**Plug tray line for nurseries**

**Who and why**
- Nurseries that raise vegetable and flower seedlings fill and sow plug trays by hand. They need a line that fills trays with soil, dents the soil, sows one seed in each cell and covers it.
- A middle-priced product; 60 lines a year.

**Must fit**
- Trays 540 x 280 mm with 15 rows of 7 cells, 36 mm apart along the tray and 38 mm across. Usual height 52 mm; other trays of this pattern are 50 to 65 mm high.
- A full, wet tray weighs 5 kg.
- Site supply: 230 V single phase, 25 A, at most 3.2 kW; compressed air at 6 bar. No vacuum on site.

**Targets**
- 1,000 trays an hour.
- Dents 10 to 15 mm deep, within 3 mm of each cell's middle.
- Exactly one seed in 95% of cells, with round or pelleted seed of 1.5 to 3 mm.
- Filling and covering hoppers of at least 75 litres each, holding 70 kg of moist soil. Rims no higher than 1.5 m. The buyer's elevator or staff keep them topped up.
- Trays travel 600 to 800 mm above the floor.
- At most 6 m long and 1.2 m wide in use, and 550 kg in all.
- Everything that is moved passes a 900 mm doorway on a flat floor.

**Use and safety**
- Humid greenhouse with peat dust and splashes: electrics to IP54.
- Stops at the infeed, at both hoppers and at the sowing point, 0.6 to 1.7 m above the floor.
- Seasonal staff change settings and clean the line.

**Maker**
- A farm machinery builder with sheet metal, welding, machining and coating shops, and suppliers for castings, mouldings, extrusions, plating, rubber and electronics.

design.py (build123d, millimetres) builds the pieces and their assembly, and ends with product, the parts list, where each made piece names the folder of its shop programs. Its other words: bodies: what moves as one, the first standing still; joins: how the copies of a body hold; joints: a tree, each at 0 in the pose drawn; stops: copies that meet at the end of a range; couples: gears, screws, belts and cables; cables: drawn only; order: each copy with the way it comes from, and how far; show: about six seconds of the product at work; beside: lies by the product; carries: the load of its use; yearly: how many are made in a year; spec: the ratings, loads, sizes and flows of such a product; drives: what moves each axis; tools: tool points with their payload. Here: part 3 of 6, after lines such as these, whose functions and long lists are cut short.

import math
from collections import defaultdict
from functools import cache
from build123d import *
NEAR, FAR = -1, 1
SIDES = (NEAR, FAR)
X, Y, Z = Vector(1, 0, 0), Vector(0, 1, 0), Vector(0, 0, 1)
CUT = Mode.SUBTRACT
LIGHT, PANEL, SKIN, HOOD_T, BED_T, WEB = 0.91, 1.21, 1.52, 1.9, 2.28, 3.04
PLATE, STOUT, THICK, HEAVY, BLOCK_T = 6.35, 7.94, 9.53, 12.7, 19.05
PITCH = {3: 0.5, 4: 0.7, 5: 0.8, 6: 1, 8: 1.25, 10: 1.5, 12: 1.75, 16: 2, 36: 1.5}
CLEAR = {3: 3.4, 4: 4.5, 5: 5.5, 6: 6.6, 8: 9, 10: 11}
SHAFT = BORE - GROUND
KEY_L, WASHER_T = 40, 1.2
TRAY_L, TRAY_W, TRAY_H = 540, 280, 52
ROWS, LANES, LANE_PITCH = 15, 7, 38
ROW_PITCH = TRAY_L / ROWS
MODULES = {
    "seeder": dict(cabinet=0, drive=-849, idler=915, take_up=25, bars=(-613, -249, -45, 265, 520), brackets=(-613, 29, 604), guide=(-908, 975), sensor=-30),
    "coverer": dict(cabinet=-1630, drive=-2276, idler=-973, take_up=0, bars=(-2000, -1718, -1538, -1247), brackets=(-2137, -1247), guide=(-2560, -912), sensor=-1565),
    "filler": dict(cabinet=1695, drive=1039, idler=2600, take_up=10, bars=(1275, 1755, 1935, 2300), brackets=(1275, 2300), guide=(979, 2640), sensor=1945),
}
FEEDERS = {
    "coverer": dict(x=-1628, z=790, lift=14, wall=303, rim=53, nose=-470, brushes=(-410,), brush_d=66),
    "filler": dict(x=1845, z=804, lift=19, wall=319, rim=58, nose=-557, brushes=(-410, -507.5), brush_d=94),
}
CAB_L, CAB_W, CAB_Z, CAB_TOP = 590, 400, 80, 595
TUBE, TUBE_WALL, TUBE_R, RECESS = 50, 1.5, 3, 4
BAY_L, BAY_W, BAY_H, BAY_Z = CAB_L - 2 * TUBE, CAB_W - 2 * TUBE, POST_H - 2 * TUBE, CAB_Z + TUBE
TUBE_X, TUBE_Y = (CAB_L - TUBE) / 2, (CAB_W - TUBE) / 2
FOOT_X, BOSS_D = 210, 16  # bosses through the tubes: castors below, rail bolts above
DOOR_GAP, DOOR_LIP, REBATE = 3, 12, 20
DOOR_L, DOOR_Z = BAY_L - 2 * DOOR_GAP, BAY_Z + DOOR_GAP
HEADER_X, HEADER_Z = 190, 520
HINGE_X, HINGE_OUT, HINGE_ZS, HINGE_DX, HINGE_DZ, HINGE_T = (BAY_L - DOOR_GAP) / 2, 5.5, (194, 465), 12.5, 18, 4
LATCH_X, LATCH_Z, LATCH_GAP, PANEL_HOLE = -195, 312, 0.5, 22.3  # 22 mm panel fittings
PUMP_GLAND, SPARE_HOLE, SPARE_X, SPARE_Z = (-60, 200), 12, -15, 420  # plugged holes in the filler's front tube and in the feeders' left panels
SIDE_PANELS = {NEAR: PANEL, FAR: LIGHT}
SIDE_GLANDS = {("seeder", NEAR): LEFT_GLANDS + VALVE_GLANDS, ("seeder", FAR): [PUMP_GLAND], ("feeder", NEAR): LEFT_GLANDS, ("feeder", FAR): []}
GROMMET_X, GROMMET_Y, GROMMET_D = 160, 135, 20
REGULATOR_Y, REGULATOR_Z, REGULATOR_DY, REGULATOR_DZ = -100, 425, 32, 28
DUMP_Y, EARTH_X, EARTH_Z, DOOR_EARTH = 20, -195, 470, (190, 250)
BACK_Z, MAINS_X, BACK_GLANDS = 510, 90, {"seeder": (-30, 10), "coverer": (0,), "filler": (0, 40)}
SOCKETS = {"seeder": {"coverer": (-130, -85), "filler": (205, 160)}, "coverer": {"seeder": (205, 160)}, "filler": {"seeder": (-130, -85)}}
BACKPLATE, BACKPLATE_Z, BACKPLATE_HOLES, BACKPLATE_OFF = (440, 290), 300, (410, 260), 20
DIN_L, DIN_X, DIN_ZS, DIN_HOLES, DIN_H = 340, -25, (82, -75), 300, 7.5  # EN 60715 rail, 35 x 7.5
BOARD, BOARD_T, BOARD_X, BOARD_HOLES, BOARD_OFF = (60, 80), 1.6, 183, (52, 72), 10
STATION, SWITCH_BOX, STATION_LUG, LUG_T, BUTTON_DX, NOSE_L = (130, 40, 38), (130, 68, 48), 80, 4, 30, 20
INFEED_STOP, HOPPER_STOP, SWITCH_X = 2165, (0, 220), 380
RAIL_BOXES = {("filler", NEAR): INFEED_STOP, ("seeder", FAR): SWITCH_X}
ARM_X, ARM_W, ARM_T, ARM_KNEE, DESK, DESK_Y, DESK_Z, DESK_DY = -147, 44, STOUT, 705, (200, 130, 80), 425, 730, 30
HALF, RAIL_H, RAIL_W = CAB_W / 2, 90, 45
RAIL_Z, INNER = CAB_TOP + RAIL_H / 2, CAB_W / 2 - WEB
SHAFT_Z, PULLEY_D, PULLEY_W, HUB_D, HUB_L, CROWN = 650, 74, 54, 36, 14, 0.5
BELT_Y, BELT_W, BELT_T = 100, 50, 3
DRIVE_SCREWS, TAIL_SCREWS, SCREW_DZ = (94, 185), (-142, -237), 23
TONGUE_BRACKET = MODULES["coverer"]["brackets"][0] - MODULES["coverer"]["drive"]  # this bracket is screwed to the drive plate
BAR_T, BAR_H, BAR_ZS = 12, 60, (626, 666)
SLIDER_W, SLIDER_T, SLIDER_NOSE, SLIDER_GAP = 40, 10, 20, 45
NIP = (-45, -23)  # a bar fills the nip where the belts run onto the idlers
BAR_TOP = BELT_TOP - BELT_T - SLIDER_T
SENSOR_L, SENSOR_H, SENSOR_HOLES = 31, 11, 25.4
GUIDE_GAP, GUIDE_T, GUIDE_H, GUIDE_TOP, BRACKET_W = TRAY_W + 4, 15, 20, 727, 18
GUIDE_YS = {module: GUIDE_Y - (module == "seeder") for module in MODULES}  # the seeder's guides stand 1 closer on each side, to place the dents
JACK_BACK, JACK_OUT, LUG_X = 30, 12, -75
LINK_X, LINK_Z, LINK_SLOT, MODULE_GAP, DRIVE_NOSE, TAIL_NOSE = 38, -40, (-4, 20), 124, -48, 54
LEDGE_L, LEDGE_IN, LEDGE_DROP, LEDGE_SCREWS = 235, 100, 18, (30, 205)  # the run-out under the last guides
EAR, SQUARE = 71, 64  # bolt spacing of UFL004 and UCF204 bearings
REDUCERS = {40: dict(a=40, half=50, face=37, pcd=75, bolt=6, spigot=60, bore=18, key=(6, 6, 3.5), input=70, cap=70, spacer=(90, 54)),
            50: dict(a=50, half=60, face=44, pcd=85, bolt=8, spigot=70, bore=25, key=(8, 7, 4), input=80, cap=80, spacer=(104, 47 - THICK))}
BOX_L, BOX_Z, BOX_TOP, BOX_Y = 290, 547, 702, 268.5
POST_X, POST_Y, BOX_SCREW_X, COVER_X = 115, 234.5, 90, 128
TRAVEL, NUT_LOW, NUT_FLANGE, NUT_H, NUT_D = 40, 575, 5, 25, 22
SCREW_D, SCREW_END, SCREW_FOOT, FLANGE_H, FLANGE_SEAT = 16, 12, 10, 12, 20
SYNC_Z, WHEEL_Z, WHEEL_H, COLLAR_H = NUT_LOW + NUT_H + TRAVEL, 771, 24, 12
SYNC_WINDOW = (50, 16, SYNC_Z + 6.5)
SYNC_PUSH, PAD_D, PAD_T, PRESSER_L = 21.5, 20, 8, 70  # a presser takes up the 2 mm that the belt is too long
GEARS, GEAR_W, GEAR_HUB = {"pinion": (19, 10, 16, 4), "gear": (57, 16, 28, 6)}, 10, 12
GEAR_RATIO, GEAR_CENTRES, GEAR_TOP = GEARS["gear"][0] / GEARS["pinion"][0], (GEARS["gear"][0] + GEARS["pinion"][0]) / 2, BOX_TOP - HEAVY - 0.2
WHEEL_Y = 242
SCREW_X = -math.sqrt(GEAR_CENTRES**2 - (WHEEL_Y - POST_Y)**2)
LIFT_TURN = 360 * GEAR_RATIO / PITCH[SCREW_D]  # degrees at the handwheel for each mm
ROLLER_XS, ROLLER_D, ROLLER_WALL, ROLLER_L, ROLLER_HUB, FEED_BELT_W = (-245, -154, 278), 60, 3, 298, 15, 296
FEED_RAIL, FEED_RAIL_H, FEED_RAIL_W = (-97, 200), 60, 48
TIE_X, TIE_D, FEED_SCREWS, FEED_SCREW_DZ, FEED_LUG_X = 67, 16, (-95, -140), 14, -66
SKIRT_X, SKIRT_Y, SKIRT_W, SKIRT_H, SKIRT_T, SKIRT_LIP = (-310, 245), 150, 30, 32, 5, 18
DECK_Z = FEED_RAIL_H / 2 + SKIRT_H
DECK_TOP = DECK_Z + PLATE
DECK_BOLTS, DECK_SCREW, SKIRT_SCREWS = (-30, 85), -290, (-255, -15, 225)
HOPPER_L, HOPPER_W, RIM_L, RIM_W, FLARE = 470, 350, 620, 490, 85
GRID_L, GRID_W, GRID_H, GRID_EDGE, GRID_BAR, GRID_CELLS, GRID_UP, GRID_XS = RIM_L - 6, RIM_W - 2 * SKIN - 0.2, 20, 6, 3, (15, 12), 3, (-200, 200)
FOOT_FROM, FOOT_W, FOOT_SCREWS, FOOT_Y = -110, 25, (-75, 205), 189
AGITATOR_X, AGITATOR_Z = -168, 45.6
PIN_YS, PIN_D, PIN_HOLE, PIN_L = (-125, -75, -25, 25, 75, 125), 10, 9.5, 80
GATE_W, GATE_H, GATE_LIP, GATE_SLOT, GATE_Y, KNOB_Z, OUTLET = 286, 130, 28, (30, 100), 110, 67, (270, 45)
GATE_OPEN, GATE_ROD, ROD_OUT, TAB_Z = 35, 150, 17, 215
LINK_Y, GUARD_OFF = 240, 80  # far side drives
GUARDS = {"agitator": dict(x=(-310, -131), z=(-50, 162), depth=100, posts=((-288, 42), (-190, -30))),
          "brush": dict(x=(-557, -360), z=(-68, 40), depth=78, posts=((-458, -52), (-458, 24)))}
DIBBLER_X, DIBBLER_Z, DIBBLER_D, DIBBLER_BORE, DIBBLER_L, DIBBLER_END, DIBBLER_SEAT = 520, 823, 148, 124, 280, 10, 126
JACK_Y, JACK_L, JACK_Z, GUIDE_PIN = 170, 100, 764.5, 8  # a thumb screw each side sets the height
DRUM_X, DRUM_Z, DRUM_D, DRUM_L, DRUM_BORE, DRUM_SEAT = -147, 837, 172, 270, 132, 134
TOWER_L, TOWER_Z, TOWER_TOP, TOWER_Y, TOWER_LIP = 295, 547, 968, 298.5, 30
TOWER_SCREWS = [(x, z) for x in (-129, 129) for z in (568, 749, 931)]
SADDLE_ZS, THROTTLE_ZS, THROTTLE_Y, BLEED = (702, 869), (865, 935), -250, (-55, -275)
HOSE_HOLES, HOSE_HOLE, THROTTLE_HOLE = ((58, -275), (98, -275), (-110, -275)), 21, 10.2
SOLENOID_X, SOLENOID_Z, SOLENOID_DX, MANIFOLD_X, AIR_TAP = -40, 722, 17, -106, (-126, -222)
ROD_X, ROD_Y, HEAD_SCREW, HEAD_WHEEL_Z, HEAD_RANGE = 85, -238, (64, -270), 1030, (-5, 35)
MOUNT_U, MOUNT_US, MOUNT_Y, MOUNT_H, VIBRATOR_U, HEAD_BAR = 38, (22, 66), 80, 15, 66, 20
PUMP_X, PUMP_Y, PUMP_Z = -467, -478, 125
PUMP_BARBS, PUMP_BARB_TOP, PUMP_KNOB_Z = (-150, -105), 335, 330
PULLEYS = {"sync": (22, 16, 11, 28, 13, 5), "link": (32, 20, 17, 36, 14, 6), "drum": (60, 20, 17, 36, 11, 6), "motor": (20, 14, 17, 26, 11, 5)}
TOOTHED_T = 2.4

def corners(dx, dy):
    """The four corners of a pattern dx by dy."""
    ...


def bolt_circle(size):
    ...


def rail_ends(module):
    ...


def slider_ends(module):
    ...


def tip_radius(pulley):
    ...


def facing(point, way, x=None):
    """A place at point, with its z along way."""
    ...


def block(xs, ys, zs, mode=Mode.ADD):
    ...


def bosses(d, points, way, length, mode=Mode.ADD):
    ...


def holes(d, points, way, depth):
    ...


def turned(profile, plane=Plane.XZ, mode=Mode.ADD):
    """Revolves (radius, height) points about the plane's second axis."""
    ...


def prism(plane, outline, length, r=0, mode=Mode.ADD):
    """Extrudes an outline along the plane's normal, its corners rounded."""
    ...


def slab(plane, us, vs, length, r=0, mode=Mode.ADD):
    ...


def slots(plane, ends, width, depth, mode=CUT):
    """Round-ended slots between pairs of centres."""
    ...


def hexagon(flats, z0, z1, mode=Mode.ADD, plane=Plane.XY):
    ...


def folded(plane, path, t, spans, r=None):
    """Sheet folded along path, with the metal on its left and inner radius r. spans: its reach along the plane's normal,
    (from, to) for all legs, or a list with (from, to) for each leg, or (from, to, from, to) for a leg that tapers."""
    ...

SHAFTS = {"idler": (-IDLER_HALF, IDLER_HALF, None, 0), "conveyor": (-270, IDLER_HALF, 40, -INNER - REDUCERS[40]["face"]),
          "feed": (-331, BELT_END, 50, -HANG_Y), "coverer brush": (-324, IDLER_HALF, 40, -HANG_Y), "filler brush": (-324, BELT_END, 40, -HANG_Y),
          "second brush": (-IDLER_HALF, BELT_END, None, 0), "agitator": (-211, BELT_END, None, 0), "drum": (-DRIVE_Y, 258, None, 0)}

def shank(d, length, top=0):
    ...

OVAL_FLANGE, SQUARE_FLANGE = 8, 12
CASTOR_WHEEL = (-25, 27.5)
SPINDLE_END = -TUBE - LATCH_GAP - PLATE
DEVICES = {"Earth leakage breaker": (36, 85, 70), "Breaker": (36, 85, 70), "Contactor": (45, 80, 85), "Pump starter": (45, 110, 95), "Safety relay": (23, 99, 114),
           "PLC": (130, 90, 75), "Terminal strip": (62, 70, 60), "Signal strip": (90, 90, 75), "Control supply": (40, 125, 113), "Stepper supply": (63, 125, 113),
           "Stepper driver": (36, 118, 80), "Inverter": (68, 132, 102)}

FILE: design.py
@cache
def make_solenoid_valve():
    with BuildPart() as part:
        block((-26, 26), (-12, 12), (0, 22))
        block((26, 62), (-14, 14), (0, 28))
        bosses(10, [(0, -20, 11)], Y, 40)
        holes(CLEAR[4], [(s * SOLENOID_DX, 0, 0) for s in SIDES], Z, 22)
    return part.part


MANIFOLD_PORTS = {"in": ((-31, 0), -X), "valve": ((-8, -17), -Y), "tap": ((31, 0), X), "vibrator": ((-8, 17), Y), "air bars": ((8, 17), Y)}


@cache
def make_manifold():
    with BuildPart() as part:
        block((-23, 23), (-9, 9), (0, 22))
        for (x, y), way in MANIFOLD_PORTS.values():
            bosses(10, [(x, y, 12)], -way, 9)
        holes(CLEAR[4], [(s * SOLENOID_DX, 0, 0) for s in SIDES], Z, 22)
    return part.part


@cache
def make_needle_valve(thread, length, height):
    with BuildPart() as part:
        turned([(0, -length), (thread / 2, -length), (thread / 2, 0), (7, 0), (7, 0.55 * height), (4, 0.55 * height), (4, 0.7 * height),
                (height / 4, 0.7 * height), (height / 4, height), (0, height)])
        hexagon(thread + 6, 0, 6)
        bosses(8, [(0, 0, 12)], X, 16)
    return part.part


@cache
def make_barb(thread):
    with BuildPart() as part:
        turned([(0, -thread), (thread / 2, -thread), (thread / 2, 27), (thread / 2 - 0.6, 32), (0, 32)])
        hexagon(thread + 4, 0, 6)
        holes(0.7 * thread, [(0, 0, 32)], -Z, 32 + thread)
    return part.part


PUSH_IN_L = 16


@cache
def make_push_in(tee=False):
    with BuildPart() as part:
        turned([(0, -6), (3, -6), (3, 0), (4.5, 0), (4.5, PUSH_IN_L), (0, PUSH_IN_L)])
        hexagon(10, 0, 9)
        if tee:
            bosses(8, [(0, 0, 11)], X, PUSH_IN_L)
        holes(3, [(0, 0, -6)], Z, PUSH_IN_L + 6)
    return part.part


@cache
def make_hose_saddle():
    with BuildPart() as part:
        block((-11, 11), (-8, 8), (0, 12))
        holes(14, [(0, -8, 17)], Y, 16)
        holes(5, [(0, 0, 0)], Z, 12)
    return part.part


@cache
def make_rubber_mount():
    with BuildPart() as part:
        turned([*shank(5, 10), (10, 0), (10, MOUNT_H), (2.5, MOUNT_H), (2.5, MOUNT_H - 8), (0, MOUNT_H - 8)])
    return part.part


@cache
def make_vibrator():
    with BuildPart() as part:
        slab(Plane.XY, (-12, 12), (-20, 20), -22, 4)
        bosses(9, [(0, 20, -12)], Y, 12)
        holes(5, [(0, 0, 0)], -Z, 9)
    return part.part


@cache
def make_earth_lug():
    with BuildPart() as part:
        bosses(10, [(0, 0, 0)], Z, 1)
        block((0, 12), (-2.5, 2.5), (0, 1))
        block((10, 20), (-2.5, 2.5), (0, 5))
        holes(5.3, [(0, 0, 0)], Z, 1)
    return part.part


@cache
def make_mains_plug():
    with BuildPart() as part:
        prism(Plane.XY, [(0, -7), (24, -19), (46, -19), (46, 19), (24, 19), (0, 7)], 30, 4)
        for y, z in ((-8, 9), (8, 9), (0, 22)):
            block((46, 66), (y - 0.9, y + 0.9), (z - 4, z + 4))
    return part.part


# ---------------------------------------------------------------- bought unit: pump set, from the middle of its base

PUMP_BASE_TOP = 50


def pump_axis(z=PUMP_Z):
    return Plane((0, 0, z), x_dir=Y, z_dir=-Z)


@cache
def make_pump_base():
    with BuildPart() as part:
        folded(Plane.YZ, [(85, 10), (85, PUMP_BASE_TOP), (-85, PUMP_BASE_TOP), (-85, 10)], 3, (-188, 188))
        bosses(34, [(x, y, 0) for x, y in corners(250, 124)], Z, PUMP_BASE_TOP - 2)
        for s in SIDES:
            holes(14, [(x, s * 85, 30) for x in (-125, 120)], -s * Y, 3)
    return part.part


@cache
def make_pump_body():
    """Finned stator with its eccentric bore, and the valve head with its two hose tails."""
    with BuildPart() as part:
        turned([(0, -193), (66, -193), (66, -182), (54, -182), (54, -94), (66, -94), (66, -84), (34, -80), (30, -62), (0, -62)], pump_axis())
        for z in range(-54, 55, 18):
            block((-182, -94), (-math.sqrt(72**2 - z * z), math.sqrt(72**2 - z * z)), (PUMP_Z + z - 2, PUMP_Z + z + 2))
        block((-186, -88), (-52, 52), (PUMP_BASE_TOP, 74))
        slab(Plane.XY.offset(175), (-185, -90), (-42, 42), 80, 10)
        turned([(0, -200), (34, -200), (36, -120), (30, -118), (28, -52), (0, -52)], pump_axis(235))
        for x in PUMP_BARBS:
            turned([(0, 255), (15, 255), (15, 280), (10, 282), (10, 300), (5, 302), (5, PUMP_BARB_TOP), (0, PUMP_BARB_TOP)], Plane((x, 0, 0), x_dir=X, z_dir=-Y))
        turned([(0, 255), (7, 255), (7, 315), (3, 318), (3, PUMP_KNOB_Z), (0, PUMP_KNOB_Z)], Plane((sum(PUMP_BARBS) / 2, -20, 0), x_dir=X, z_dir=-Y))  # relief valve
        bosses(9, [(x - 137.5, y, 255) for x, y in corners(76, 66)], Z, 6)  # the head's screws
        bosses(16, [(-84, -40, 180)], -Y, 22)  # blow-off nipple
        bosses(20, [(-92, -40, 180)], X, 18)
        holes(76, [(-178, 0, PUMP_Z - 6)], X, 80)
        holes(18.2, [(-188, 0, PUMP_Z)], X, 130)
    return part.part


@cache
def make_pump_rotor():
    """Slotted rotor, coupling and motor rotor."""
    with BuildPart() as part:
        turned([(0, -187), (9, -187), (9, -177.9), (31.8, -177.9), (31.8, -98.1), (9, -98.1), (9, -40), (28, -40), (28, 6), (9, 6), (9, 70), (34, 70), (34, 150), (9, 150), (9, 180), (0, 180)], pump_axis())
        with Locations(facing((-138, 0, PUMP_Z), X)):
            with PolarLocations(24, 6):
                Box(18, 3, 80, mode=CUT)
    return part.part


@cache
def make_pump_filter():
    with BuildPart() as part:
        slab(Plane.YZ.offset(-268), (-62, 62), (68, 192), 75, 22)
    return part.part


@cache
def make_pump_guard():
    with BuildPart() as part:
        folded(Plane.YZ, [(72, PUMP_BASE_TOP), (72, 192), (-72, 192), (-72, PUMP_BASE_TOP)], 1.5, (-60, 28), 36)
        slots(Plane.XY.offset(185), [((x, -28), (x, 28)) for x in range(-46, 20, 15)], 5, 10)
    return part.part


@cache
def make_pump_motor():
    with BuildPart() as part:
        turned([(0, 34), (52, 34), (66, 46), (62, 50), (62, 182), (72, 182), (72, 240), (60, 256), (0, 256)], pump_axis())
        with Locations(facing((114, 0, PUMP_Z), X)):
            with PolarLocations(65, 24):
                Box(12, 3, 128)
        block((52, 176), (-66, 66), (PUMP_BASE_TOP, 72))
        slab(Plane.XY.offset(180), (36, 172), (-48, 48), 72, 10)
        bosses(18, [(105, -48, 212)], -Y, 18)
        holes(18.2, [(34, 0, PUMP_Z)], X, 147)
        holes(69, [(69, 0, PUMP_Z)], X, 82)
    return part.part


@cache
def make_pump_knob(d):
    with BuildPart() as part:
        turned([(0, 0), (d / 2, 0), (d / 2, 0.3 * d), (d / 2 - 4, 0.36 * d), (0, 0.36 * d)])
    return part.part


@cache
def make_tray():
    """The work: 105 cells."""
    with BuildPart() as part:
        slab(Plane.XY, (-TRAY_L / 2, TRAY_L / 2), (-TRAY_W / 2, TRAY_W / 2), TRAY_H, 2)
        with BuildSketch(Plane.XY.offset(TRAY_H)):
            with GridLocations(ROW_PITCH, LANE_PITCH, ROWS, LANES):
                Rectangle(ROW_PITCH - 3, LANE_PITCH - 3)
        extrude(amount=3 - TRAY_H, taper=7, mode=CUT)
    return part.part


# ---------------------------------------------------------------- where every copy goes, in the order of assembly

PLACES, BODIES = defaultdict(list), defaultdict(list, frame=[])
JOINS, JOINTS, STOPS, COUPLES, DRIVES, CABLES = [], [], [], [], [], []


def listed(v):
    return [round(c, 4) + 0.0 for c in v]


class Build:
    """An assembly at the bench: its place in the line, the body that it moves with, and its steps."""

    def __init__(self, name, at=Pos(), body="frame", steps=None):
        self.name, self.at, self.body, self.steps = name, at, body, [] if steps is None else steps

    def point(self, *p):
        return listed((self.at * Pos(*p)).position)

    def way(self, v):
        return listed((self.at * Pos(*v)).position - self.at.position)

    def seen(self, at=Pos(), body=None):
        """The same assembly, from another origin."""
        return Build(self.name, self.at * at, body or self.body, self.steps)

    def group(self, name, at=Pos(), body=None):
        return Build(f"{self.name} {name}".strip(), self.at * at, body or self.body)

    def copy(self, piece, place, body=None):
        PLACES[piece].append(self.at * place)
        BODIES[body or self.body].append(name := f"{piece}-{len(PLACES[piece])}")
        return name

    def step(self, names, way=None, travel=60, path=None, **words):
        moves = {"path": [self.way(v) for v in path]} if path else {"from": self.way(way), "travel": travel} if way else {}
        self.steps.append({"put": names, **moves, **words})
        return names

    def put(self, piece, place, way=None, travel=60, body=None, **words):
        return self.step([self.copy(piece, place, body)], way, travel, **words)[0]

    def several(self, piece, places, way, travel=60, body=None, **words):
        return self.step([self.copy(piece, place, body) for place in places], way, travel, **words)

    def screws(self, piece, points, way, body=None):
        """Screws and nuts, which go in from the side that way points to."""
        length = piece.rpartition("x")[2]
        return self.several(piece, [facing(p, way) for p in points], way, int(length) + 4 if length.isdigit() else 30, body)

    def clinch(self, thread, sheet, points, way, travel=20, **words):
        """Clinch nuts, pressed in from the side that way points to."""
        join("press", sheet, *self.several(f"Clinch nut M{thread}", [facing(p, way) for p in points], way, travel, **words))

    def set_screw(self, size, hub, z, shaft, body=None, travel=14):
        """In a hub along z, from +x, with its tip on the shaft and thread locker on it."""
        top = hub * facing((shaft / 2 + int(size.partition("x")[2]), 0, z), X)
        return self.put(f"Set screw {size}", top, Plane(hub).x_dir, travel, body)

    def add(self, group, way=None, travel=60, **words):
        self.steps.append({"group": group.name, "steps": group.steps})
        self.step([f"@{group.name}"], way, travel, **words)

    def joint(self, name, kind, on, point, axis, **words):
        JOINTS.append({"name": name, "type": kind, "on": on, "moves": name, "at": self.point(*point), "axis": self.way(axis), **words})


def join(how, copy, *others):
    JOINS.extend([copy, other, how] for other in others)


def turn(side):
    """What is drawn for the near side stands so on the far side."""
    return Rot(0, 0, 0 if side == NEAR else 180)


def side_name(side):
    return "near" if side == NEAR else "far"


def along_y(x, z, y=0, key=Z):
    return facing((x, y, z), Y, key)


def flange_bearing(b, x, y, z, body, square=False, key=Z, lie=X, grub=("M5x5", SHAFT)):
    """On the face at y; returns the step that locks it to the shaft of that body."""
    way = Y * math.copysign(1, y)
    kind, height = ("Square", 33) if square else ("Oval", 27)
    ring = facing((x, y, z), way, key)
    b.step([b.copy(f"{kind} bearing housing", facing((x, y, z), way, lie)), b.copy(f"{kind} bearing insert", ring, body)], way, 130)
    bolts = corners(SQUARE, SQUARE) if square else [(s * lie.X * EAR / 2, s * lie.Z * EAR / 2) for s in SIDES]
    b.screws("Cap screw M10x25" if square else "Cap screw M8x16", [Vector(x + dx, y, z + dz) + way * (SQUARE_FLANGE if square else OVAL_FLANGE) for dx, dz in bolts], way)
    return lambda at: at.set_screw(grub[0], ring, height - 4, grub[1], body)


def bearing(b, *where, **words):
    flange_bearing(b, *where, **words)(b)


def gearmotor(b, kind, size, case, joint, ratio, rated, peak, speed):
    """Puts a worm gearmotor on from the near side; returns its motor's place."""
    g, at, stepper = REDUCERS[size], case.position, kind == "Conveyor"
    way = Plane(case).x_dir
    worm = (case * Pos(0, 0, g["a"])).position
    motor = facing(worm + way * g["input"], way, -Z if stepper else X)
    rotor = f"{joint} rotor"
    parts = [b.copy(f"{kind} reducer", case), b.copy(f"{kind} worm wheel", along_y(at.X, at.Z, at.Y), joint), b.copy(f"{kind} worm", facing(worm, way), rotor),
             b.copy(f"{kind} motor", motor), b.copy(f"{kind} reducer cap", facing(at - Y * g["face"], -Y, X))]
    b.step(parts, -Y, 120)
    b.screws(f"Button screw M{g['bolt']}x12", [at + Vector(x, -g["face"] - 4, z) for x, z in bolt_circle(size)], -Y)
    b.joint(rotor, "hinge", b.body, worm, way)
    COUPLES.append({"follows": rotor, "drive": joint, "ratio": ratio, "between": [parts[2], parts[1]], "unit": True})
    DRIVES.append({"joint": joint, "by": [parts[3], parts[2]], "rated": rated, "peak": peak, "speed": speed})
    return b.at * motor


def shaft_key(b, kind, x, z):
    """A key, if a reducer drives this shaft."""
    _, _, size, middle = SHAFTS[kind]
    if size:
        w, h, seat = REDUCERS[size]["key"]
        b.put(f"Key {w}x{h}", along_y(x, z + REDUCERS[size]["bore"] / 2 - seat, middle), Z, 20)


def keyed_shaft(b, kind, x, z):
    b.put(f"{kind.capitalize()} shaft", along_y(x, z))
    shaft_key(b, kind, x, z)


def toothed_pulley(b, kind, place, way, shaft, body, **words):
    _, bore, _, hub, hub_l, screw = PULLEYS[kind]
    name = b.put(f"{kind.capitalize()} pulley", place, way, body=body, **words)
    return name, lambda: b.set_screw("M5x6" if screw == 5 else "M6x8", place, hub_l / 2, shaft, body)


def toothed_belt(b, piece, a, c, normal, follows, drive, pulleys):
    """Over two pulleys, whose middles are a and c."""
    belt = b.put(piece, facing(a, normal, Vector(c) - Vector(a)), in_place="wound")
    COUPLES.append({"follows": follows, "drive": drive, "between": pulleys[::-1], "belt": belt})


DIN_ROWS = {"seeder": (("Earth leakage breaker", "Contactor", "Contactor", "Pump starter", "Safety relay", "PLC"),
                       ("Terminal strip", "Signal strip", "Control supply", "Stepper supply", "Stepper driver", "Stepper driver")),
            "feeder": (("Breaker", "Terminal strip", "Signal strip", "Stepper supply", "Stepper driver"), ("Inverter", "Inverter"))}
PANELS = {"seeder": ("Seeder left panel", "Seeder right panel", "Seeder back panel"), "coverer": ("Left panel", "Right panel", "Back panel"),
          "filler": ("Left panel", "Right panel", "Filler back panel")}
DOORS = {"seeder": ("Seeder door", "Seeder door seal", "Seeder rebate"), "feeder": ("Door", "Door seal", "Rebate")}
BACK_Y = HALF - RECESS
BACKPLATE_Y = BACK_Y - BACKPLATE_OFF - SKIN
WALL_X = CAB_L / 2 - RECESS
TERMINALS = defaultdict(list)  # module, device: the middles of its upper and lower terminals


def cabinet_frame(b, module, kind):
    """The weldment: MIG fillets on the tubes, bosses ground flush; the panels are stitch welded, and their seams sealed before coating."""
    low, high = CAB_Z + TUBE / 2, CAB_TOP - PANEL - TUBE / 2
    posts, cross, long = {}, {}, {}
    for sx in SIDES:
        if sx == FAR:
            for sy in SIDES:
                for z in (low, high):
                    long[sy, z] = b.put("Front tube" if (module, sy, z) == ("filler", NEAR, high) else "Long tube", Pos(0, sy * TUBE_Y, z) * Rot(180 if z == low else 0, 0, 0), X)
                    join("weld", long[sy, z], posts[NEAR, sy])
        for sy in SIDES:
            if sy == FAR:
                for z in (low, high):
                    cross[sx, z] = b.put("Cross tube", Pos(sx * TUBE_X, 0, z) * Rot(0, 0, 90) * Rot(180 if z == high else 0, 0, 0), X * sx)
                    join("weld", cross[sx, z], posts[sx, NEAR])
            posts[sx, sy] = b.put("Hinge post" if (sx, sy) == (FAR, NEAR) else "Post", Pos(sx * TUBE_X, sy * TUBE_Y, CAB_Z), Y * sy)
            join("weld", posts[sx, sy], *([cross[sx, z] for z in (low, high)] if sy == FAR else []), *([long[sy, z] for z in (low, high)] if sx == FAR else []))
    for z, way in ((low, -Z), (high, Z)):
        for sy in SIDES:
            join("weld", long[sy, z], *b.several("Frame boss", [facing(Vector(s * FOOT_X, sy * TUBE_Y, z) + way * TUBE / 2, -way) for s in SIDES], way))
    left, right, back = PANELS[module]
    walls = {"front": long[NEAR, high]}
    for sx, piece in zip(SIDES, (left, right)):
        walls[sx] = b.put(piece, Pos(sx * WALL_X, 0, BAY_Z), X * sx)
        join("weld", walls[sx], posts[sx, NEAR], posts[sx, FAR])
    walls["back"] = b.put(back, Pos(0, BACK_Y, BAY_Z), Y)
    join("weld", walls["back"], posts[NEAR, FAR], posts[FAR, FAR])
    join("weld", b.put("Floor", Pos(0, 0, BAY_Z - RECESS - LIGHT), -Z, 80), long[NEAR, low], long[FAR, low])
    walls["roof"] = b.put("Roof", Pos(0, 0, CAB_TOP - PANEL), Z)
    join("weld", walls["roof"], long[NEAR, high], long[FAR, high])
    walls["rebate"] = b.put(DOORS[kind][2], Pos(0, DOOR_LIP - HALF, 0), -Y, 40)
    join("weld", walls["rebate"], posts[NEAR, NEAR], posts[FAR, NEAR])
    return walls


def backplate(b, module, kind):
    plate = b.put("Backplate", Pos(0, BACKPLATE_Y, BACKPLATE_Z))
    if kind == "seeder":
        spots = [(BOARD_X + x, BACKPLATE_Y + SKIN, BACKPLATE_Z + z) for x, z in corners(*BOARD_HOLES)]
        for standoff in b.several("Standoff M3x10", [facing(p, -Y) for p in spots], Y, 20):
            join("press", standoff, plate)
        b.put("Valve board", facing((BOARD_X, BACKPLATE_Y + SKIN - BOARD_OFF, BACKPLATE_Z), -Y, X), -Y)
        b.screws("Button screw M3x6", [Vector(p) - Y * (BOARD_OFF + BOARD_T) for p in spots], -Y)
    for dz, row in zip(DIN_ZS, DIN_ROWS[kind]):
        z, x = BACKPLATE_Z + dz, DIN_X - DIN_L / 2 + 2
        gap = min(30, (DIN_L - 2 - sum(DEVICES[device][0] for device in row)) // (len(row) - 1))
        b.clinch(5, plate, [(DIN_X + s * DIN_HOLES / 2, BACKPLATE_Y + SKIN, z) for s in SIDES], Y)
        rail = b.put("DIN rail", facing((DIN_X, BACKPLATE_Y, z), -Y, X), -Y)
        b.screws("Button screw M5x6", [(DIN_X + s * DIN_HOLES / 2, BACKPLATE_Y - 1, z) for s in SIDES], -Y)
        for device in row:
            w, h, d = DEVICES[device]
            join("snap", b.put(device, facing((x + w / 2, BACKPLATE_Y - DIN_H, z), -Y, X), -Y), rail)
            TERMINALS[module, device].append({s: Vector(b.point(x + w / 2, BACKPLATE_Y - DIN_H - d / 2, z + s * h / 2)) for s in SIDES})
            x += w + gap


def earth_stud(b, sheet, point, way, t):
    """From the outer face of a sheet, inward; the paint is masked under the lug."""
    join("press", b.put("Earth stud", facing(point, way), -way, 20), sheet)
    b.put("Earth lug", facing(Vector(point) + way * t, way, X), way, 80)
    b.put("Nut M5", facing(Vector(point) + way * (t + 1), way), way, 80)

def door(b, module, kind, stop):
    body, latch, y = f"{module} door", f"{module} latch", -HALF - HINGE_OUT
    d = b.group("door", body=body)
    leaf = d.put(DOORS[kind][0], Pos(0, -HALF, 0) * Rot(0, 0, 180))
    join("glue", d.put(DOORS[kind][1], Pos(0, SKIN - HALF, 0), Y, 30), leaf)
    lock = facing((LATCH_X, -HALF, LATCH_Z), -Y, X)
    pair = d.step([d.copy("Latch case", lock), d.copy("Latch spindle", lock, latch)], -Y, 70)
    d.put("Lock nut M22", facing((LATCH_X, SKIN - HALF, LATCH_Z), Y), Y, 70)
    back = Vector(LATCH_X, -HALF - SPINDLE_END, LATCH_Z)
    d.put("Latch cam", facing(back, -Y, X), Y, 20, latch)
    d.put("Washer M5", facing(back, Y), Y, 20, latch)
    d.screws("Button screw M5x12", [back + Y * WASHER_T], Y, latch)
    earth_stud(d, leaf, (DOOR_EARTH[0], -HALF, DOOR_EARTH[1]), Y, SKIN)
    for z in HINGE_ZS:
        d.step([d.copy("Hinge door leaf", Pos(HINGE_X, y, z)), d.copy("Hinge frame leaf", Pos(HINGE_X, y, z), "frame")], -Y, 30)
    spots = [(-HALF - HINGE_T, z + dz) for z in HINGE_ZS for dz in (-HINGE_DZ, HINGE_DZ)]
    d.screws("Tapping screw 4.2x9.5", [(HINGE_X - HINGE_DX, *p) for p in spots], -Y)
    b.add(d, -Y, 120, turn={"at": b.point(-DOOR_L / 2, -HALF, 0), "axis": [0, 0, 1], "angle": -50})  # its cam is hooked in first
    b.screws("Tapping screw 4.2x9.5", [(HINGE_X + HINGE_DX, *p) for p in spots], -Y)
    b.joint(body, "hinge", "frame", (HINGE_X, y, 0), Z, range=[0, 110], after={latch: -90})
    b.joint(latch, "hinge", body, (LATCH_X, 0, LATCH_Z), -Y, range=[-90, 0], holds_by=pair)
    STOPS.append({"joint": body, "at": 0, "between": [leaf, stop]})


def by_door(way, z):
    """The path of a nut: off its thread toward way, to the door's height, and out."""
    return [way * 100, Z * (LATCH_Z - z), -Y * CAB_W]


def glands(b, points, way, t, kind="Gland"):
    b.several(kind, [facing(p, way, Z.cross(way)) for p in points], way, 30)
    b.several(f"{kind} nut", [facing(Vector(p) - way * t, -way, Z.cross(way)) for p in points], -way, path=by_door(-way, points[0][2]))


def control_box(b, at, switch=False):
    """A stop and reset station, or the main switch, with its two screws."""
    out, lid = Plane(at).z_dir, at * Pos(0, 0, (SWITCH_BOX if switch else STATION)[2])
    parts = {"Isolator": at, "Isolator handle": lid} if switch else {"Stop station": at, "Stop button": lid * Pos(-BUTTON_DX, 0, 0), "Start button": lid * Pos(BUTTON_DX, 0, 0)}
    b.step([b.copy(piece, place) for piece, place in parts.items()], out, 100)
    b.screws("Button screw M5x12", [(at * Pos(s * STATION_LUG, 0, LUG_T)).position for s in SIDES], out)
    return b.at * at


def air_block(b, piece, at, **words):
    out = Plane(at).z_dir
    b.put(piece, at, out, 120, **words)
    b.screws("Cap screw M4x30", [(at * Pos(s * SOLENOID_DX, 0, 22)).position for s in SIDES], out)


def cabinet(b, module):
    kind = "seeder" if module == "seeder" else "feeder"
    frame = b.group("cabinet")
    walls = cabinet_frame(frame, module, kind)
    b.add(frame, Z, 100)
    for x, y in corners(2 * FOOT_X, 2 * TUBE_Y):
        b.step([b.copy("Castor fork", Pos(x, y, 0)), b.copy("Castor wheel", facing((x + CASTOR_WHEEL[0], y, CASTOR_WHEEL[1]), Y))], -Z, 40)
    for standoff in b.several("Standoff M6x20", [facing((x, BACK_Y, BACKPLATE_Z + z), -Y) for x, z in corners(*BACKPLATE_HOLES)], Y, 30):
        join("press", standoff, walls["back"])
    earth_stud(b, walls["back"], (EARTH_X, BACK_Y, EARTH_Z), -Y, PANEL)
    join("snap", walls["roof"], *b.several("Grommet", [Pos(GROMMET_X, s * GROMMET_Y, CAB_TOP - PANEL) for s in SIDES], Z, 20))
    if module == "filler":
        join("snap", b.put("Tube plug", facing((SPARE_X, TUBE_WALL - HALF, CAB_TOP - PANEL - TUBE / 2), -Y), -Y, 20), walls["front"])
    for sx in SIDES:
        if SIDE_GLANDS[kind, sx]:
            glands(b, [(sx * WALL_X, y, z) for y, z in SIDE_GLANDS[kind, sx]], X * sx, SIDE_PANELS[sx])
    glands(b, [(x, BACK_Y, BACK_Z) for x in BACK_GLANDS[module]], Y, PANEL)
    for pair in SOCKETS[module].values():
        for piece, x in zip(("Power connector" if kind == "seeder" else "Power inlet", "Signal connector"), pair):
            b.put(piece, facing((x, BACK_Y, BACK_Z), Y), Y)
            b.put("Lock nut M22", facing((x, BACK_Y - PANEL, BACK_Z), -Y), path=by_door(-Y, BACK_Z))
    if kind == "seeder":
        glands(b, [(MAINS_X, BACK_Y, BACK_Z)], Y, PANEL, "Mains gland")
        spots = [(REGULATOR_Y + s * REGULATOR_DY, REGULATOR_Z + REGULATOR_DZ) for s in SIDES]
        b.clinch(5, walls[NEAR], [(PANEL - WALL_X, *p) for p in spots], X, 100)
        b.clinch(4, walls[NEAR], [(PANEL - WALL_X, DUMP_Y, REGULATOR_Z + s * SOLENOID_DX) for s in SIDES], X, 100)
        b.put("Filter regulator", Pos(-WALL_X, REGULATOR_Y, REGULATOR_Z), -X)
        b.screws("Button screw M5x8", [(-WALL_X - 3, *p) for p in spots], -X)
        air_block(b, "Solenoid valve", facing((-WALL_X, DUMP_Y, REGULATOR_Z), -X, -Z))  # shuts and vents all air
    else:
        join("snap", b.put("Blind grommet", facing((PANEL - WALL_X, 0, SPARE_Z), -X), -X, 20), walls[NEAR])
        header = b.group("header")
        strip = header.put("Door header", Pos(0, -HALF, 0) * Rot(0, 0, 180))
        join("press", strip, *header.several("Header stud", [facing((s * HEADER_X, -HALF, HEADER_Z), Y) for s in SIDES], -Y, 30))
        b.add(header, -Y, 40)
        b.several("Nut M5", [facing((s * HEADER_X, DOOR_LIP + SKIN - HALF, HEADER_Z), Y) for s in SIDES], Y, path=by_door(Y, HEADER_Z))
    plate = b.group("backplate")
    backplate(plate, module, kind)
    b.add(plate, -Y, 450)
    b.screws("Button screw M6x12", [(x, BACKPLATE_Y, BACKPLATE_Z + z) for x, z in corners(*BACKPLATE_HOLES)], -Y)
    door(b, module, kind, walls["rebate"])


def take_up(b, side, rail, plate, end, lug_x, z, bolt):
    """The block is welded to the rail and the lug to the plate; returns the step that runs the jack screw in."""
    face = Rot(0 if side == NEAR else 180, 0, 0)
    join("weld", rail[0].put("Jack block", Pos(end - JACK_BACK, side * HALF, z) * face, Y * side), rail[1])
    join("weld", plate[0].put("Jack lug", Pos(lug_x, side * INNER, z) * face, Y * side), plate[1])
    return lambda: b.screws(f"Hex bolt M8x{bolt}", [(lug_x - bolt, side * (HALF + JACK_OUT), z)], -X)


def conveyor_side(b, module, side):
    """A rail with its end plates, as a group; returns it, with its jack screw set."""
    m, (start, end), y = MODULES[module], rail_ends(module), side * (INNER - STOUT / 2)
    whole = b.group(f"{side_name(side)} side")
    rail, tail, head = (whole.group(name) for name in ("rail", "tail", "head"))
    beam = rail.put(f"{module.capitalize()} {side_name(side)} rail", Pos(m["cabinet"], side * HALF, RAIL_Z))
    plate = tail.put("Tail plate", Pos(m["idler"], y, SHAFT_Z))
    jack = take_up(whole, side, (rail, beam), (tail, plate), end, m["idler"] + LUG_X, RAIL_Z, 80)
    plate = head.put("Reducer plate" if side == NEAR else "Bearing plate", Pos(m["drive"], y, SHAFT_Z))
    if module != "coverer":
        join("weld", head.put("Module link", Pos(m["drive"] - MODULE_GAP + LINK_X, y - side * STOUT, SHAFT_Z + LINK_Z), -Y * side), plate)
    whole.add(rail)
    if x := RAIL_BOXES.get((module, side)):
        whole.clinch(5, beam, [(x + s * STATION_LUG, side * INNER, RAIL_Z) for s in SIDES], -Y * side, 60)
    if (module, side) == ("seeder", FAR):
        whole.clinch(6, beam, [(ARM_X, INNER, z) for z in BAR_ZS], -Y, 60)
    for group, way, xs in ((head, -X, [m["drive"] + x for x in DRIVE_SCREWS]), (tail, X, [m["idler"] + x for x in TAIL_SCREWS])):
        whole.add(group, way, 200)
        whole.screws("Button screw M8x12", [(x, side * HALF, RAIL_Z + s * SCREW_DZ) for x in xs for s in SIDES], Y * side)
    jack()
    return whole


def lift_box(b, side, feeder):
    """The weldment with its bushes pressed in."""
    box, over = b.group(f"{side_name(side)} box", Pos(FEEDERS[feeder]["x"], 0, 0) * turn(side)), Rot(0, 0 if side == NEAR else 180, 0)
    shell = box.put("Lift box", Pos())
    top, bottom = box.put("Lift top plate", Pos(0, 0, BOX_TOP - HEAVY / 2) * over, Z), box.put("Lift bottom plate", Pos(0, 0, BOX_Z + HEAVY / 2) * over, -Z)
    join("weld", shell, top, bottom)
    join("press", box.put("Thrust bush", Pos(-side * SCREW_X, -POST_Y, BOX_Z + HEAVY), path=[(0, 0, 20), (0, -80, 0)]), bottom)
    join("press", top, *box.several("Post sleeve", [Pos(s * POST_X, -POST_Y, BOX_TOP) for s in SIDES], Z, 80), box.put("Spindle flange", Pos(0, -WHEEL_Y, BOX_TOP), Z))
    b.add(box, Y * side)


MANIFOLD = facing((MANIFOLD_X, -HALF - WEB, SOLENOID_Z), -Y, Z)


def tower(b):
    t = b.group("tower", Pos(DRUM_X, 0, 0))
    shell = t.put("Tower", Pos())
    top, bottom = t.put("Tower top plate", Pos(0, 0, TOWER_TOP - HEAVY), Z), t.put("Tower bottom plate", Pos(0, 0, TOWER_Z), -Z)
    join("weld", shell, top, bottom)
    join("press", t.put("Screw flange", Pos(*HEAD_SCREW, TOWER_TOP), Z), top)
    for s in SIDES:
        t.clinch(5, shell, [(x, WEB - TOWER_Y, z) for x, z in TOWER_SCREWS if s * x > 0], Y, path=[(0, 8, 0), (-40 * s, 0, 0), (0, -40, 0)])
    t.clinch(4, shell, [(SOLENOID_X + s * SOLENOID_DX, -HALF, SOLENOID_Z) for s in SIDES], Y)
    join("snap", bottom, *t.several("Hose grommet", [Pos(x, y, TOWER_Z) for x, y in HOSE_HOLES], Z, 30))
    t.clinch(4, shell, [(MANIFOLD_X, -HALF, SOLENOID_Z + s * SOLENOID_DX) for s in SIDES], Y)
    air_block(t, "Solenoid valve", facing((SOLENOID_X, -HALF - WEB, SOLENOID_Z), -Y, X))
    air_block(t, "Air manifold", MANIFOLD, path=[(0, -40, 0), (12, 0, 0), (0, -80, 0)])
    t.several("Throttle", [facing((-TOWER_L / 2, THROTTLE_Y, z), -X, Y) for z in THROTTLE_ZS], -X, 30)
    t.screws("Lock nut M10", [(WEB - TOWER_L / 2, THROTTLE_Y, z) for z in THROTTLE_ZS], X)
    t.put("Bleed valve", facing((*BLEED, TOWER_TOP), Z, X), Z, 30)
    t.put("Throttle", facing((*AIR_TAP, TOWER_TOP), Z, Y), Z, 30)  # a tap for blowing out trough and ducts
    b.add(t, -Y)
    b.put("Tower doubler", Pos(DRUM_X, -HALF - WEB, 0), -Y, 120)
    return shell


def bar_screws(b, module, side):
    """Guide brackets, lift boxes, tower and uprights go on under the cross bars' screws."""
    m, under, stop = MODULES[module], {}, None
    for x in m["brackets"]:
        b.put("Guide bracket", Pos(x, 0, GUIDE_TOP) * turn(side) * Pos(0, -HALF, 0), Y * side)
        under[x] = PLATE
    if module in FEEDERS:
        lift_box(b, side, module)
        under.update({FEEDERS[module]["x"] + s * BOX_SCREW_X: WEB for s in SIDES})
    else:
        upright = b.group(f"{side_name(side)} upright", Pos(DIBBLER_X, 0, 0) * turn(side))
        join("weld", upright.put("Upright", Pos(0, -HALF - PLATE / 2, 0)), upright.put("Upright lug", Pos(0, 0, JACK_Z), Y))
        b.add(upright, Y * side)
        under[DIBBLER_X] = PLATE
        if side == NEAR:
            stop = tower(b)
            under.update({x: WEB + STOUT for x in m["bars"][1:3]})
    for x in sorted({*m["bars"], *m["brackets"]}):
        nuts = x not in (*m["bars"], m["drive"] + TONGUE_BRACKET)
        length = 16 if x not in m["bars"] or x not in under else 25 if under[x] > PLATE else 20
        b.screws(f"Button screw M6x{length}", [(x, side * (HALF + under.get(x, 0)), z) for z in BAR_ZS], Y * side)
        if nuts:
            b.several("Nut M6", [facing((x, side * INNER, z), -Y * side, X) for z in BAR_ZS], -Y * side, 60)
    return stop


MOTORS, BOXES = {}, {}  # the places of the motors, by joint, and of the control boxes


def nip_screw(b, module, side):
    b.screws("Button screw M8x20", [(MODULES[module]["idler"] + NIP[0], side * INNER, SHAFT_Z + NIP[1])], Y * side)


def belts_and_shafts(b, module, drive, idler):
    """They go on from the open far side. A worn belt comes off in place, once the pin of its lacing is drawn."""
    m, pulleys = MODULES[module], {}
    b.put("Nip bar", along_y(m["idler"] + NIP[0], SHAFT_Z + NIP[1], STOUT - INNER), Y, 80)
    nip_screw(b, module, NEAR)
    for kind, body, x in (("conveyor", drive, m["drive"]), ("idler", idler, m["idler"])):
        axle = b.group(f"{kind} shaft", body=body)
        keyed_shaft(axle, kind, x, SHAFT_Z)
        for s in SIDES:
            place = facing((x, s * BELT_Y, SHAFT_Z), -Y * s, Z)
            pulleys[body, s] = axle.put("Belt pulley", place, Y if kind == "conveyor" else Y * s, 400)
            axle.set_screw("M8x8", place, (PULLEY_W + HUB_L) / 2, SHAFT)
        b.add(axle, Y, 520)
        b.joint(body, "hinge", "frame", (x, 0, SHAFT_Z), -Y)
    for s in SIDES:
        belt = b.put(f"{module.capitalize()} belt", facing((m["drive"], s * BELT_Y, SHAFT_Z), Y, X), Y, 400)
        COUPLES.append({"follows": idler, "drive": drive, "between": [pulleys[idler, s], pulleys[drive, s]], "belt": belt})


def mount_rail(b, module, side):
    b.add(conveyor_side(b, module, side), Y * side, 80)
    b.several("Cap screw M10x20", [Pos(MODULES[module]["cabinet"] + s * FOOT_X, side * TUBE_Y, CAB_TOP + WEB) for s in SIDES], Z, 120)


def guide(b, module, side):
    """A guide with its half of the light beam; the last pair carries the run-out."""
    m, y, under, over = MODULES[module], side * GUIDE_YS[module], GUIDE_TOP - GUIDE_H, Rot(0 if side == NEAR else 180, 0, 0)
    g = b.group(f"{side_name(side)} guide")
    g.put(f"{module.capitalize()} guide", Pos(m["guide"][0], y, GUIDE_TOP - GUIDE_H / 2) * over)
    g.put("Tray sensor" if side == FAR else "Light sender", Pos(m["sensor"], y, under - SENSOR_H / 2) * over, -Z, 20)
    g.screws("Cap screw M3x30", [(m["sensor"] + s * SENSOR_HOLES / 2, y, GUIDE_TOP) for s in SIDES], Z)
    b.add(g, path=[(0, -50 * side, 0), (0, 0, 60)])
    b.screws("Button screw M6x16", [(x, y, GUIDE_TOP + PLATE) for x in m["brackets"]], Z)
    if module == "coverer":
        spots = [Vector(m["guide"][0] + x, y, under) for x in LEDGE_SCREWS]
        b.several("Hex standoff M6x18", [facing(p, -Z, X) for p in spots], -Z, 20)
        b.put("Run-out ledge", Pos(m["guide"][0], y, under - LEDGE_DROP - WEB / 2) * over, -Z, 20)
        b.screws("Button screw M6x12", [p - Z * (LEDGE_DROP + WEB) for p in spots], -Z)


def conveyor(b, module):
    m, drive, idler, name = MODULES[module], f"{module} conveyor", f"{module} idler", module.capitalize()
    mount_rail(b, module, NEAR)
    b.several("Cross bar", [Pos(x, 0, BAR_TOP) for x in m["bars"]], Y, 80)
    stop = bar_screws(b, module, NEAR)
    if module in FEEDERS:
        x, z = FEEDERS[module]["x"], SYNC_WINDOW[2]
        b.put("Belt presser", facing((x + SCREW_X - tip_radius("sync") - TOOTHED_T + SYNC_PUSH, 0, z), X), path=[(55, 0, 0), (0, 0, 100)])
        b.put("Thin nut M6", facing((x - BOX_SCREW_X - BAR_T / 2, 0, z), -X), path=[(-30, 0, 0), (0, 0, 100)])
    b.several(f"{name} slider", [Pos(slider_ends(module)[0], s * BELT_Y, BAR_TOP + SLIDER_T) for s in SIDES], Z, 70)
    b.screws("Flat screw M5x20", [(x, s * BELT_Y, BAR_TOP + SLIDER_T) for x in m["bars"] for s in SIDES], Z)
    case = Pos(m["drive"], SHAFTS["conveyor"][3], SHAFT_Z) * Rot(0, 0, 180 if module == "coverer" else 0)
    MOTORS[drive] = gearmotor(b, "Conveyor", 40, case, drive, 15, 12, 30, 260)
    b.screws("Cap screw M6x16", [(m["drive"] + x, STOUT - INNER, SHAFT_Z + z) for x, z in bolt_circle(40)], Y)
    belts_and_shafts(b, module, drive, idler)
    mount_rail(b, module, FAR)
    bar_screws(b, module, FAR)
    nip_screw(b, module, FAR)
    for x, side, body in ((m["drive"], FAR, drive), (m["idler"], FAR, idler), (m["idler"], NEAR, idler)):
        bearing(b, x, side * INNER, SHAFT_Z, body)
    for side in SIDES:
        guide(b, module, side)
        if x := RAIL_BOXES.get((module, side)):
            BOXES[f"{module} rail"] = control_box(b, facing((x, side * HALF, RAIL_Z), Y * side, -X * side), switch=module == "seeder")
    return stop


def touch_panel(b):
    b.put("Panel arm", Pos(ARM_X, 0, 0), Y)
    b.screws("Button screw M6x16", [(ARM_X, HALF + ARM_T, z) for z in BAR_ZS], Y)
    b.put("Touch panel", Pos(ARM_X, DESK_Y, DESK_Z), Z)
    b.screws("Button screw M6x16", [(ARM_X, DESK_Y + s * DESK_DY, DESK_Z - ARM_T) for s in SIDES], -Z)


def handwheel(b, x, y, z, body):
    place = facing((x, y, z), Z, -Y)
    b.put("Handwheel", place, Z, 30, body)
    b.set_screw("M5x6", place, 6, SCREW_END - 0.04, body)


def in_mesh(kind, centre, other):
    """A gear's place: the pinion shows the other a tooth, the gear a gap, and the set screw looks to the front."""
    step, toward = 360 / GEARS[kind][0], math.degrees(math.atan2(other[1] - centre[1], other[0] - centre[0]))
    first = toward + (step / 2 if kind == "gear" else 0)
    return Pos(*centre, GEAR_TOP - GEAR_W - GEAR_HUB) * Rot(0, 0, first + step * round((-90 - first) / step))


def lifts(b, feeder):
    """Yoke, posts, screw and gears of both boxes. A belt keeps the screws in step; it goes through the rails and over the loose pulleys before they drop in."""
    f, lift = FEEDERS[feeder], f"{feeder} lift"
    names, z = {NEAR: lift, FAR: f"{lift} far"}, NUT_LOW + f["lift"] + NUT_FLANGE
    boxes, seats, nuts, pulleys = {side: b.seen(Pos(f["x"], 0, 0) * turn(side)) for side in SIDES}, {}, {}, {}
    for side, box in boxes.items():
        axis, body = (-side * SCREW_X, -POST_Y), f"{names[side]} screw"
        washers = [box.copy("Thrust bearing shaft washer", Pos(*axis, NUT_LOW), body), box.copy("Thrust bearing housing washer", Pos(*axis, NUT_LOW))]
        seats[side] = box.step(washers, -Y, 80)[0]
        yoke = box.group(f"{side_name(side)} yoke", body=lift)
        plate = yoke.put("Yoke", Pos(0, -POST_Y, z) * turn(side))
        nuts[side] = yoke.put("Lift nut", facing((*axis, z), -Z), -Z)
        join("press", nuts[side], plate)
        box.add(yoke, -Y, 80)
        pulleys[side] = toothed_pulley(box, "sync", facing((*axis, SYNC_Z + 26), -Z, -Y), -Y, SCREW_D, body)
    toothed_belt(b, "Sync belt", *((f["x"] + SCREW_X, side * POST_Y, SYNC_WINDOW[2]) for side in SIDES), Z, f"{names[FAR]} screw", f"{lift} screw", [pulleys[side][0] for side in SIDES])
    b.joint(lift, "slide", "frame", (f["x"], 0, f["z"]), Z, range=[-f["lift"], TRAVEL - f["lift"]])
    STOPS.extend([{"joint": lift, "at": -f["lift"], "between": [nuts[NEAR], seats[NEAR]]}, {"joint": lift, "at": TRAVEL - f["lift"], "between": [nuts[NEAR], pulleys[NEAR][0]]}])
    for side, box in boxes.items():
        axis, spindle, body, wheel = (-side * SCREW_X, -POST_Y), (0, -WHEEL_Y), f"{names[side]} screw", f"{names[side]} wheel"
        big, small = in_mesh("gear", axis, spindle), in_mesh("pinion", spindle, axis)
        gear = box.put("Lift gear", big, -Y, 80, body)
        screw = box.put("Lift screw", Pos(*axis, 0), Z, 220, body)
        join("press", box.put("Screw bush", Pos(*axis, BOX_TOP), Z, 70), f"Lift top plate-{len(PLACES['Screw bush'])}")
        pulleys[side][1]()
        box.set_screw("M6x6", big, GEAR_HUB / 2, SCREW_D, body)
        pinion = box.put("Lift pinion", small, path=[(0, 0, -12), (0, -60, 0)], body=wheel)
        box.put("Lift spindle", Pos(*spindle, 0), Z, 110, wheel)
        box.set_screw("M4x4", small, GEAR_HUB / 2, GEARS["pinion"][1] - 0.04, wheel)
        handwheel(box, *spindle, WHEEL_Z, wheel)
        box.several("Lift post" if feeder == "filler" else "Coverer lift post", [Pos(s * POST_X, -POST_Y, z + HEAVY) for s in SIDES], Z, 200, lift)
        box.screws("Cap screw M8x25", [(s * POST_X, -POST_Y, z) for s in SIDES], -Z, lift)
        box.put("Lift cover", Pos(0, -BOX_Y, BOX_Z), -Y, 30)
        box.screws("Button screw M5x10", [(s * COVER_X, -BOX_Y - SKIN, h) for s in SIDES for h in (BOX_Z + HEAVY / 2, BOX_TOP - HEAVY / 2)], -Y)
        turns = {"range": [-LIFT_TURN * f["lift"], LIFT_TURN * (TRAVEL - f["lift"])]} if side == NEAR else {}
        box.joint(wheel, "hinge", "frame", (*spindle, 0), Z, **turns)
        box.joint(body, "hinge", "frame", (*axis, 0), Z)
        COUPLES.append({"follows": body, "drive": wheel, "ratio": -1 / GEAR_RATIO, "between": [gear, pinion]} if side == NEAR else
                       {"follows": wheel, "drive": body, "ratio": -GEAR_RATIO, "between": [pinion, gear]})
        COUPLES.append({"follows": lift, "drive": body, "ratio": -PITCH[SCREW_D] / 360, "between": [nuts[side], screw]})


def feeder_side(b, feeder, side, fit=None):
    """Deck, skirt, rail and tail plate; fit is what goes on the head plate first."""
    whole, y, over = b.group(f"{side_name(side)} side"), side * (INNER - STOUT / 2), Rot(0 if side == NEAR else 180, 0, 0)
    deck, rail, tail = (whole.group(name) for name in ("deck", "rail", "tail"))
    join("weld", deck.put("Deck", Pos(0, 0, DECK_Z + PLATE / 2) * over), deck.put(f"{feeder.capitalize()} {side_name(side)} head plate", Pos(0, y, 0), -Z))
    beam, plate = rail.put(f"Feeder {side_name(side)} rail", Pos(0, side * HALF, 0)), tail.put("Feeder tail plate", Pos(ROLLER_XS[2], y, 0))
    jack = take_up(whole, side, (rail, beam), (tail, plate), FEED_RAIL[1] - 8, ROLLER_XS[2] + FEED_LUG_X, 0, 60)
    whole.add(deck)
    if fit:
        fit(whole)
    bar, middle = Pos(0, side * SKIRT_Y, DECK_Z - SKIRT_H / 2) * over, side * (SKIRT_Y + SKIRT_W / 2)
    whole.put("Skirt bar", bar, -Y * side)
    whole.screws("Cap screw M8x25", [(DECK_SCREW, middle, DECK_TOP)], Z)
    whole.put("Skirt", Pos(SKIRT_SCREWS[1], side * SKIRT_Y, DECK_Z - SKIRT_H / 2) * turn(side), -Y * side)
    for piece, under in (("Washer M5", SKIRT_T), ("Button screw M5x12", SKIRT_T + WASHER_T)):
        whole.screws(piece, [(x, side * (SKIRT_Y - under), DECK_Z - SKIRT_H / 2) for x in SKIRT_SCREWS], -Y * side)
    whole.add(rail, -Z)
    whole.screws("Cap screw M8x50", [(x, middle, DECK_TOP) for x in DECK_BOLTS], Z)
    whole.several("Nut M8", [facing((x, middle, FEED_RAIL_H / 2 - WEB), -Z, X) for x in DECK_BOLTS], -Z, 12)
    whole.add(tail, X, 150)
    whole.screws("Button screw M6x10", [(ROLLER_XS[2] + x, side * HALF, s * FEED_SCREW_DZ) for x in FEED_SCREWS for s in SIDES], Y * side)
    jack()
    return whole


def guard(b, kind):
    y, posts = INNER + GUARD_OFF + SKIN, GUARDS[kind]["posts"]
    b.several("Hex standoff M6x80", [facing((x, INNER, z), Y) for x, z in posts], Y, 20)
    cover = b.group(f"{kind} guard")
    shell = cover.put(f"{kind.capitalize()} guard", Pos(0, y, 0))
    if kind == "agitator":
        join("weld", shell, cover.put("Guard back", Pos(0, y - GUARDS[kind]["depth"], 0), -Y))
    b.add(cover, Y, 110)
    b.screws("Button screw M6x10", [(x, y, z) for x, z in posts], Y)


def linked(b, belt, drive, follows, a, c):
    """Two equal pulleys on the far side; they lie in their belt as they go onto the shafts.
    The hopper's slots tension the agitator's belt, and the 2 mm of play at the second brush's bearings that of the brushes."""
    pair, y = b.group(belt.lower()), LINK_Y + PULLEYS["link"][4] + 1 + PULLEYS["link"][2] / 2
    places = {body: along_y(x, z, LINK_Y, -Z if z <= 0 else Z) for body, (x, z) in ((drive, a), (follows, c))}
    pulleys = pair.step([pair.copy("Link pulley", at, body) for body, at in places.items()])
    toothed_belt(pair, belt, (a[0], y, a[1]), (c[0], y, c[1]), Y, follows, drive, pulleys)
    b.add(pair, Y)
    for body, at in places.items():
        b.set_screw("M6x8", at, PULLEYS["link"][4] / 2, SHAFT, body, 30)


def hopper(b, feeder):
    h, name, body = b.group("hopper", Pos(0, 0, DECK_TOP)), feeder.capitalize(), f"{feeder} agitator"
    near = h.put(f"{name} hopper near side", Pos())
    ends = {s: h.put(f"{name} hopper end", turn(s), X * s) for s in SIDES}
    far = h.put(f"{name} hopper far side", Pos(), Y)
    for s, wall in zip(SIDES, (near, far)):
        join("weld", wall, *ends.values(), h.put("Bearing pad", Pos(AGITATOR_X, s * (HOPPER_W / 2 - SKIN - THICK / 2), AGITATOR_Z), -Y * s, 30))
        join("weld", h.seen(turn(s)).put("Rod guide", Pos(-HOPPER_L / 2, 0, TAB_Z) * Rot(0, 0, 180), -X, 30), ends[s])
    for s in SIDES:
        h.seen(turn(s)).clinch(6, ends[s], [(SKIN - HOPPER_L / 2, y * GATE_Y, KNOB_Z) for y in SIDES], X)
    h.clinch(5, far, [(HOPPER_STOP[0] + s * STATION_LUG, HOPPER_W / 2 - SKIN, HOPPER_STOP[1]) for s in SIDES], -Y)
    BOXES[f"{feeder} hopper"] = control_box(h, facing((HOPPER_STOP[0], HOPPER_W / 2, HOPPER_STOP[1]), Y, -X))
    shaft = h.put("Agitator shaft", along_y(AGITATOR_X, AGITATOR_Z), Y, 520, body)
    for k, way in enumerate((Z, X)):
        join("press", shaft, *h.several("Agitator pin", [facing(Vector(AGITATOR_X, y, AGITATOR_Z) - way * PIN_L / 2, way) for y in PIN_YS[k::2]], way, 90, body))
    for s in SIDES:
        bearing(h, AGITATOR_X, s * HOPPER_W / 2, AGITATOR_Z, body, True)
    z = FEEDERS[feeder]["wall"] + FLARE + GRID_UP
    h.put("Hopper grid", Pos(0, 0, z), Z, 100)
    for s in SIDES:
        h.screws("Button screw M6x8", [(x, s * RIM_W / 2, z + GRID_H / 2) for x in GRID_XS], Y * s)
    h.joint(body, "hinge", b.body, (AGITATOR_X, 0, AGITATOR_Z), -Y)
    b.add(h, Z, 120)
    b.several("Button screw M6x8", [Pos(x, s * FOOT_Y, DECK_TOP + SKIN) for x in FOOT_SCREWS for s in SIDES], Z, 100)
    for s in SIDES:
        end, moves = b.seen(Pos(0, 0, DECK_TOP) * turn(s) * Pos(-HOPPER_L / 2, 0, 0)), f"{feeder} gate" if s == NEAR else None
        z = KNOB_Z - GATE_SLOT[1] + (GATE_OPEN if s == NEAR else 0)
        slide = end.group(("outlet", "rear")[s > 0] + " gate", Pos(0, 0, z), moves)
        gate = slide.put("Gate", Pos())
        slide.put("Gate rod", Pos(-ROD_OUT, 0, GATE_H + GATE_ROD - 10), Z, 20)
        slide.put("Nut M6", facing((-ROD_OUT, 0, GATE_H), Z, Y), Z, GATE_ROD)
        slide.put("Nut M6", facing((-ROD_OUT, 0, GATE_H - BED_T), -Z, Y), -Z, 12)
        end.add(slide, path=[(-32, 0, 0), (0, 0, 40), (-100, 0, 0)])
        knobs = end.several("Gate knob", [facing((-BED_T, y * GATE_Y, KNOB_Z), -X) for y in SIDES], -X, 20)
        if moves:
            end.joint(moves, "slide", b.body, (0, 0, z), Z, range=[-GATE_OPEN, GATE_SLOT[1] - GATE_SLOT[0] - GATE_OPEN], holds_by=[knobs[0], gate])
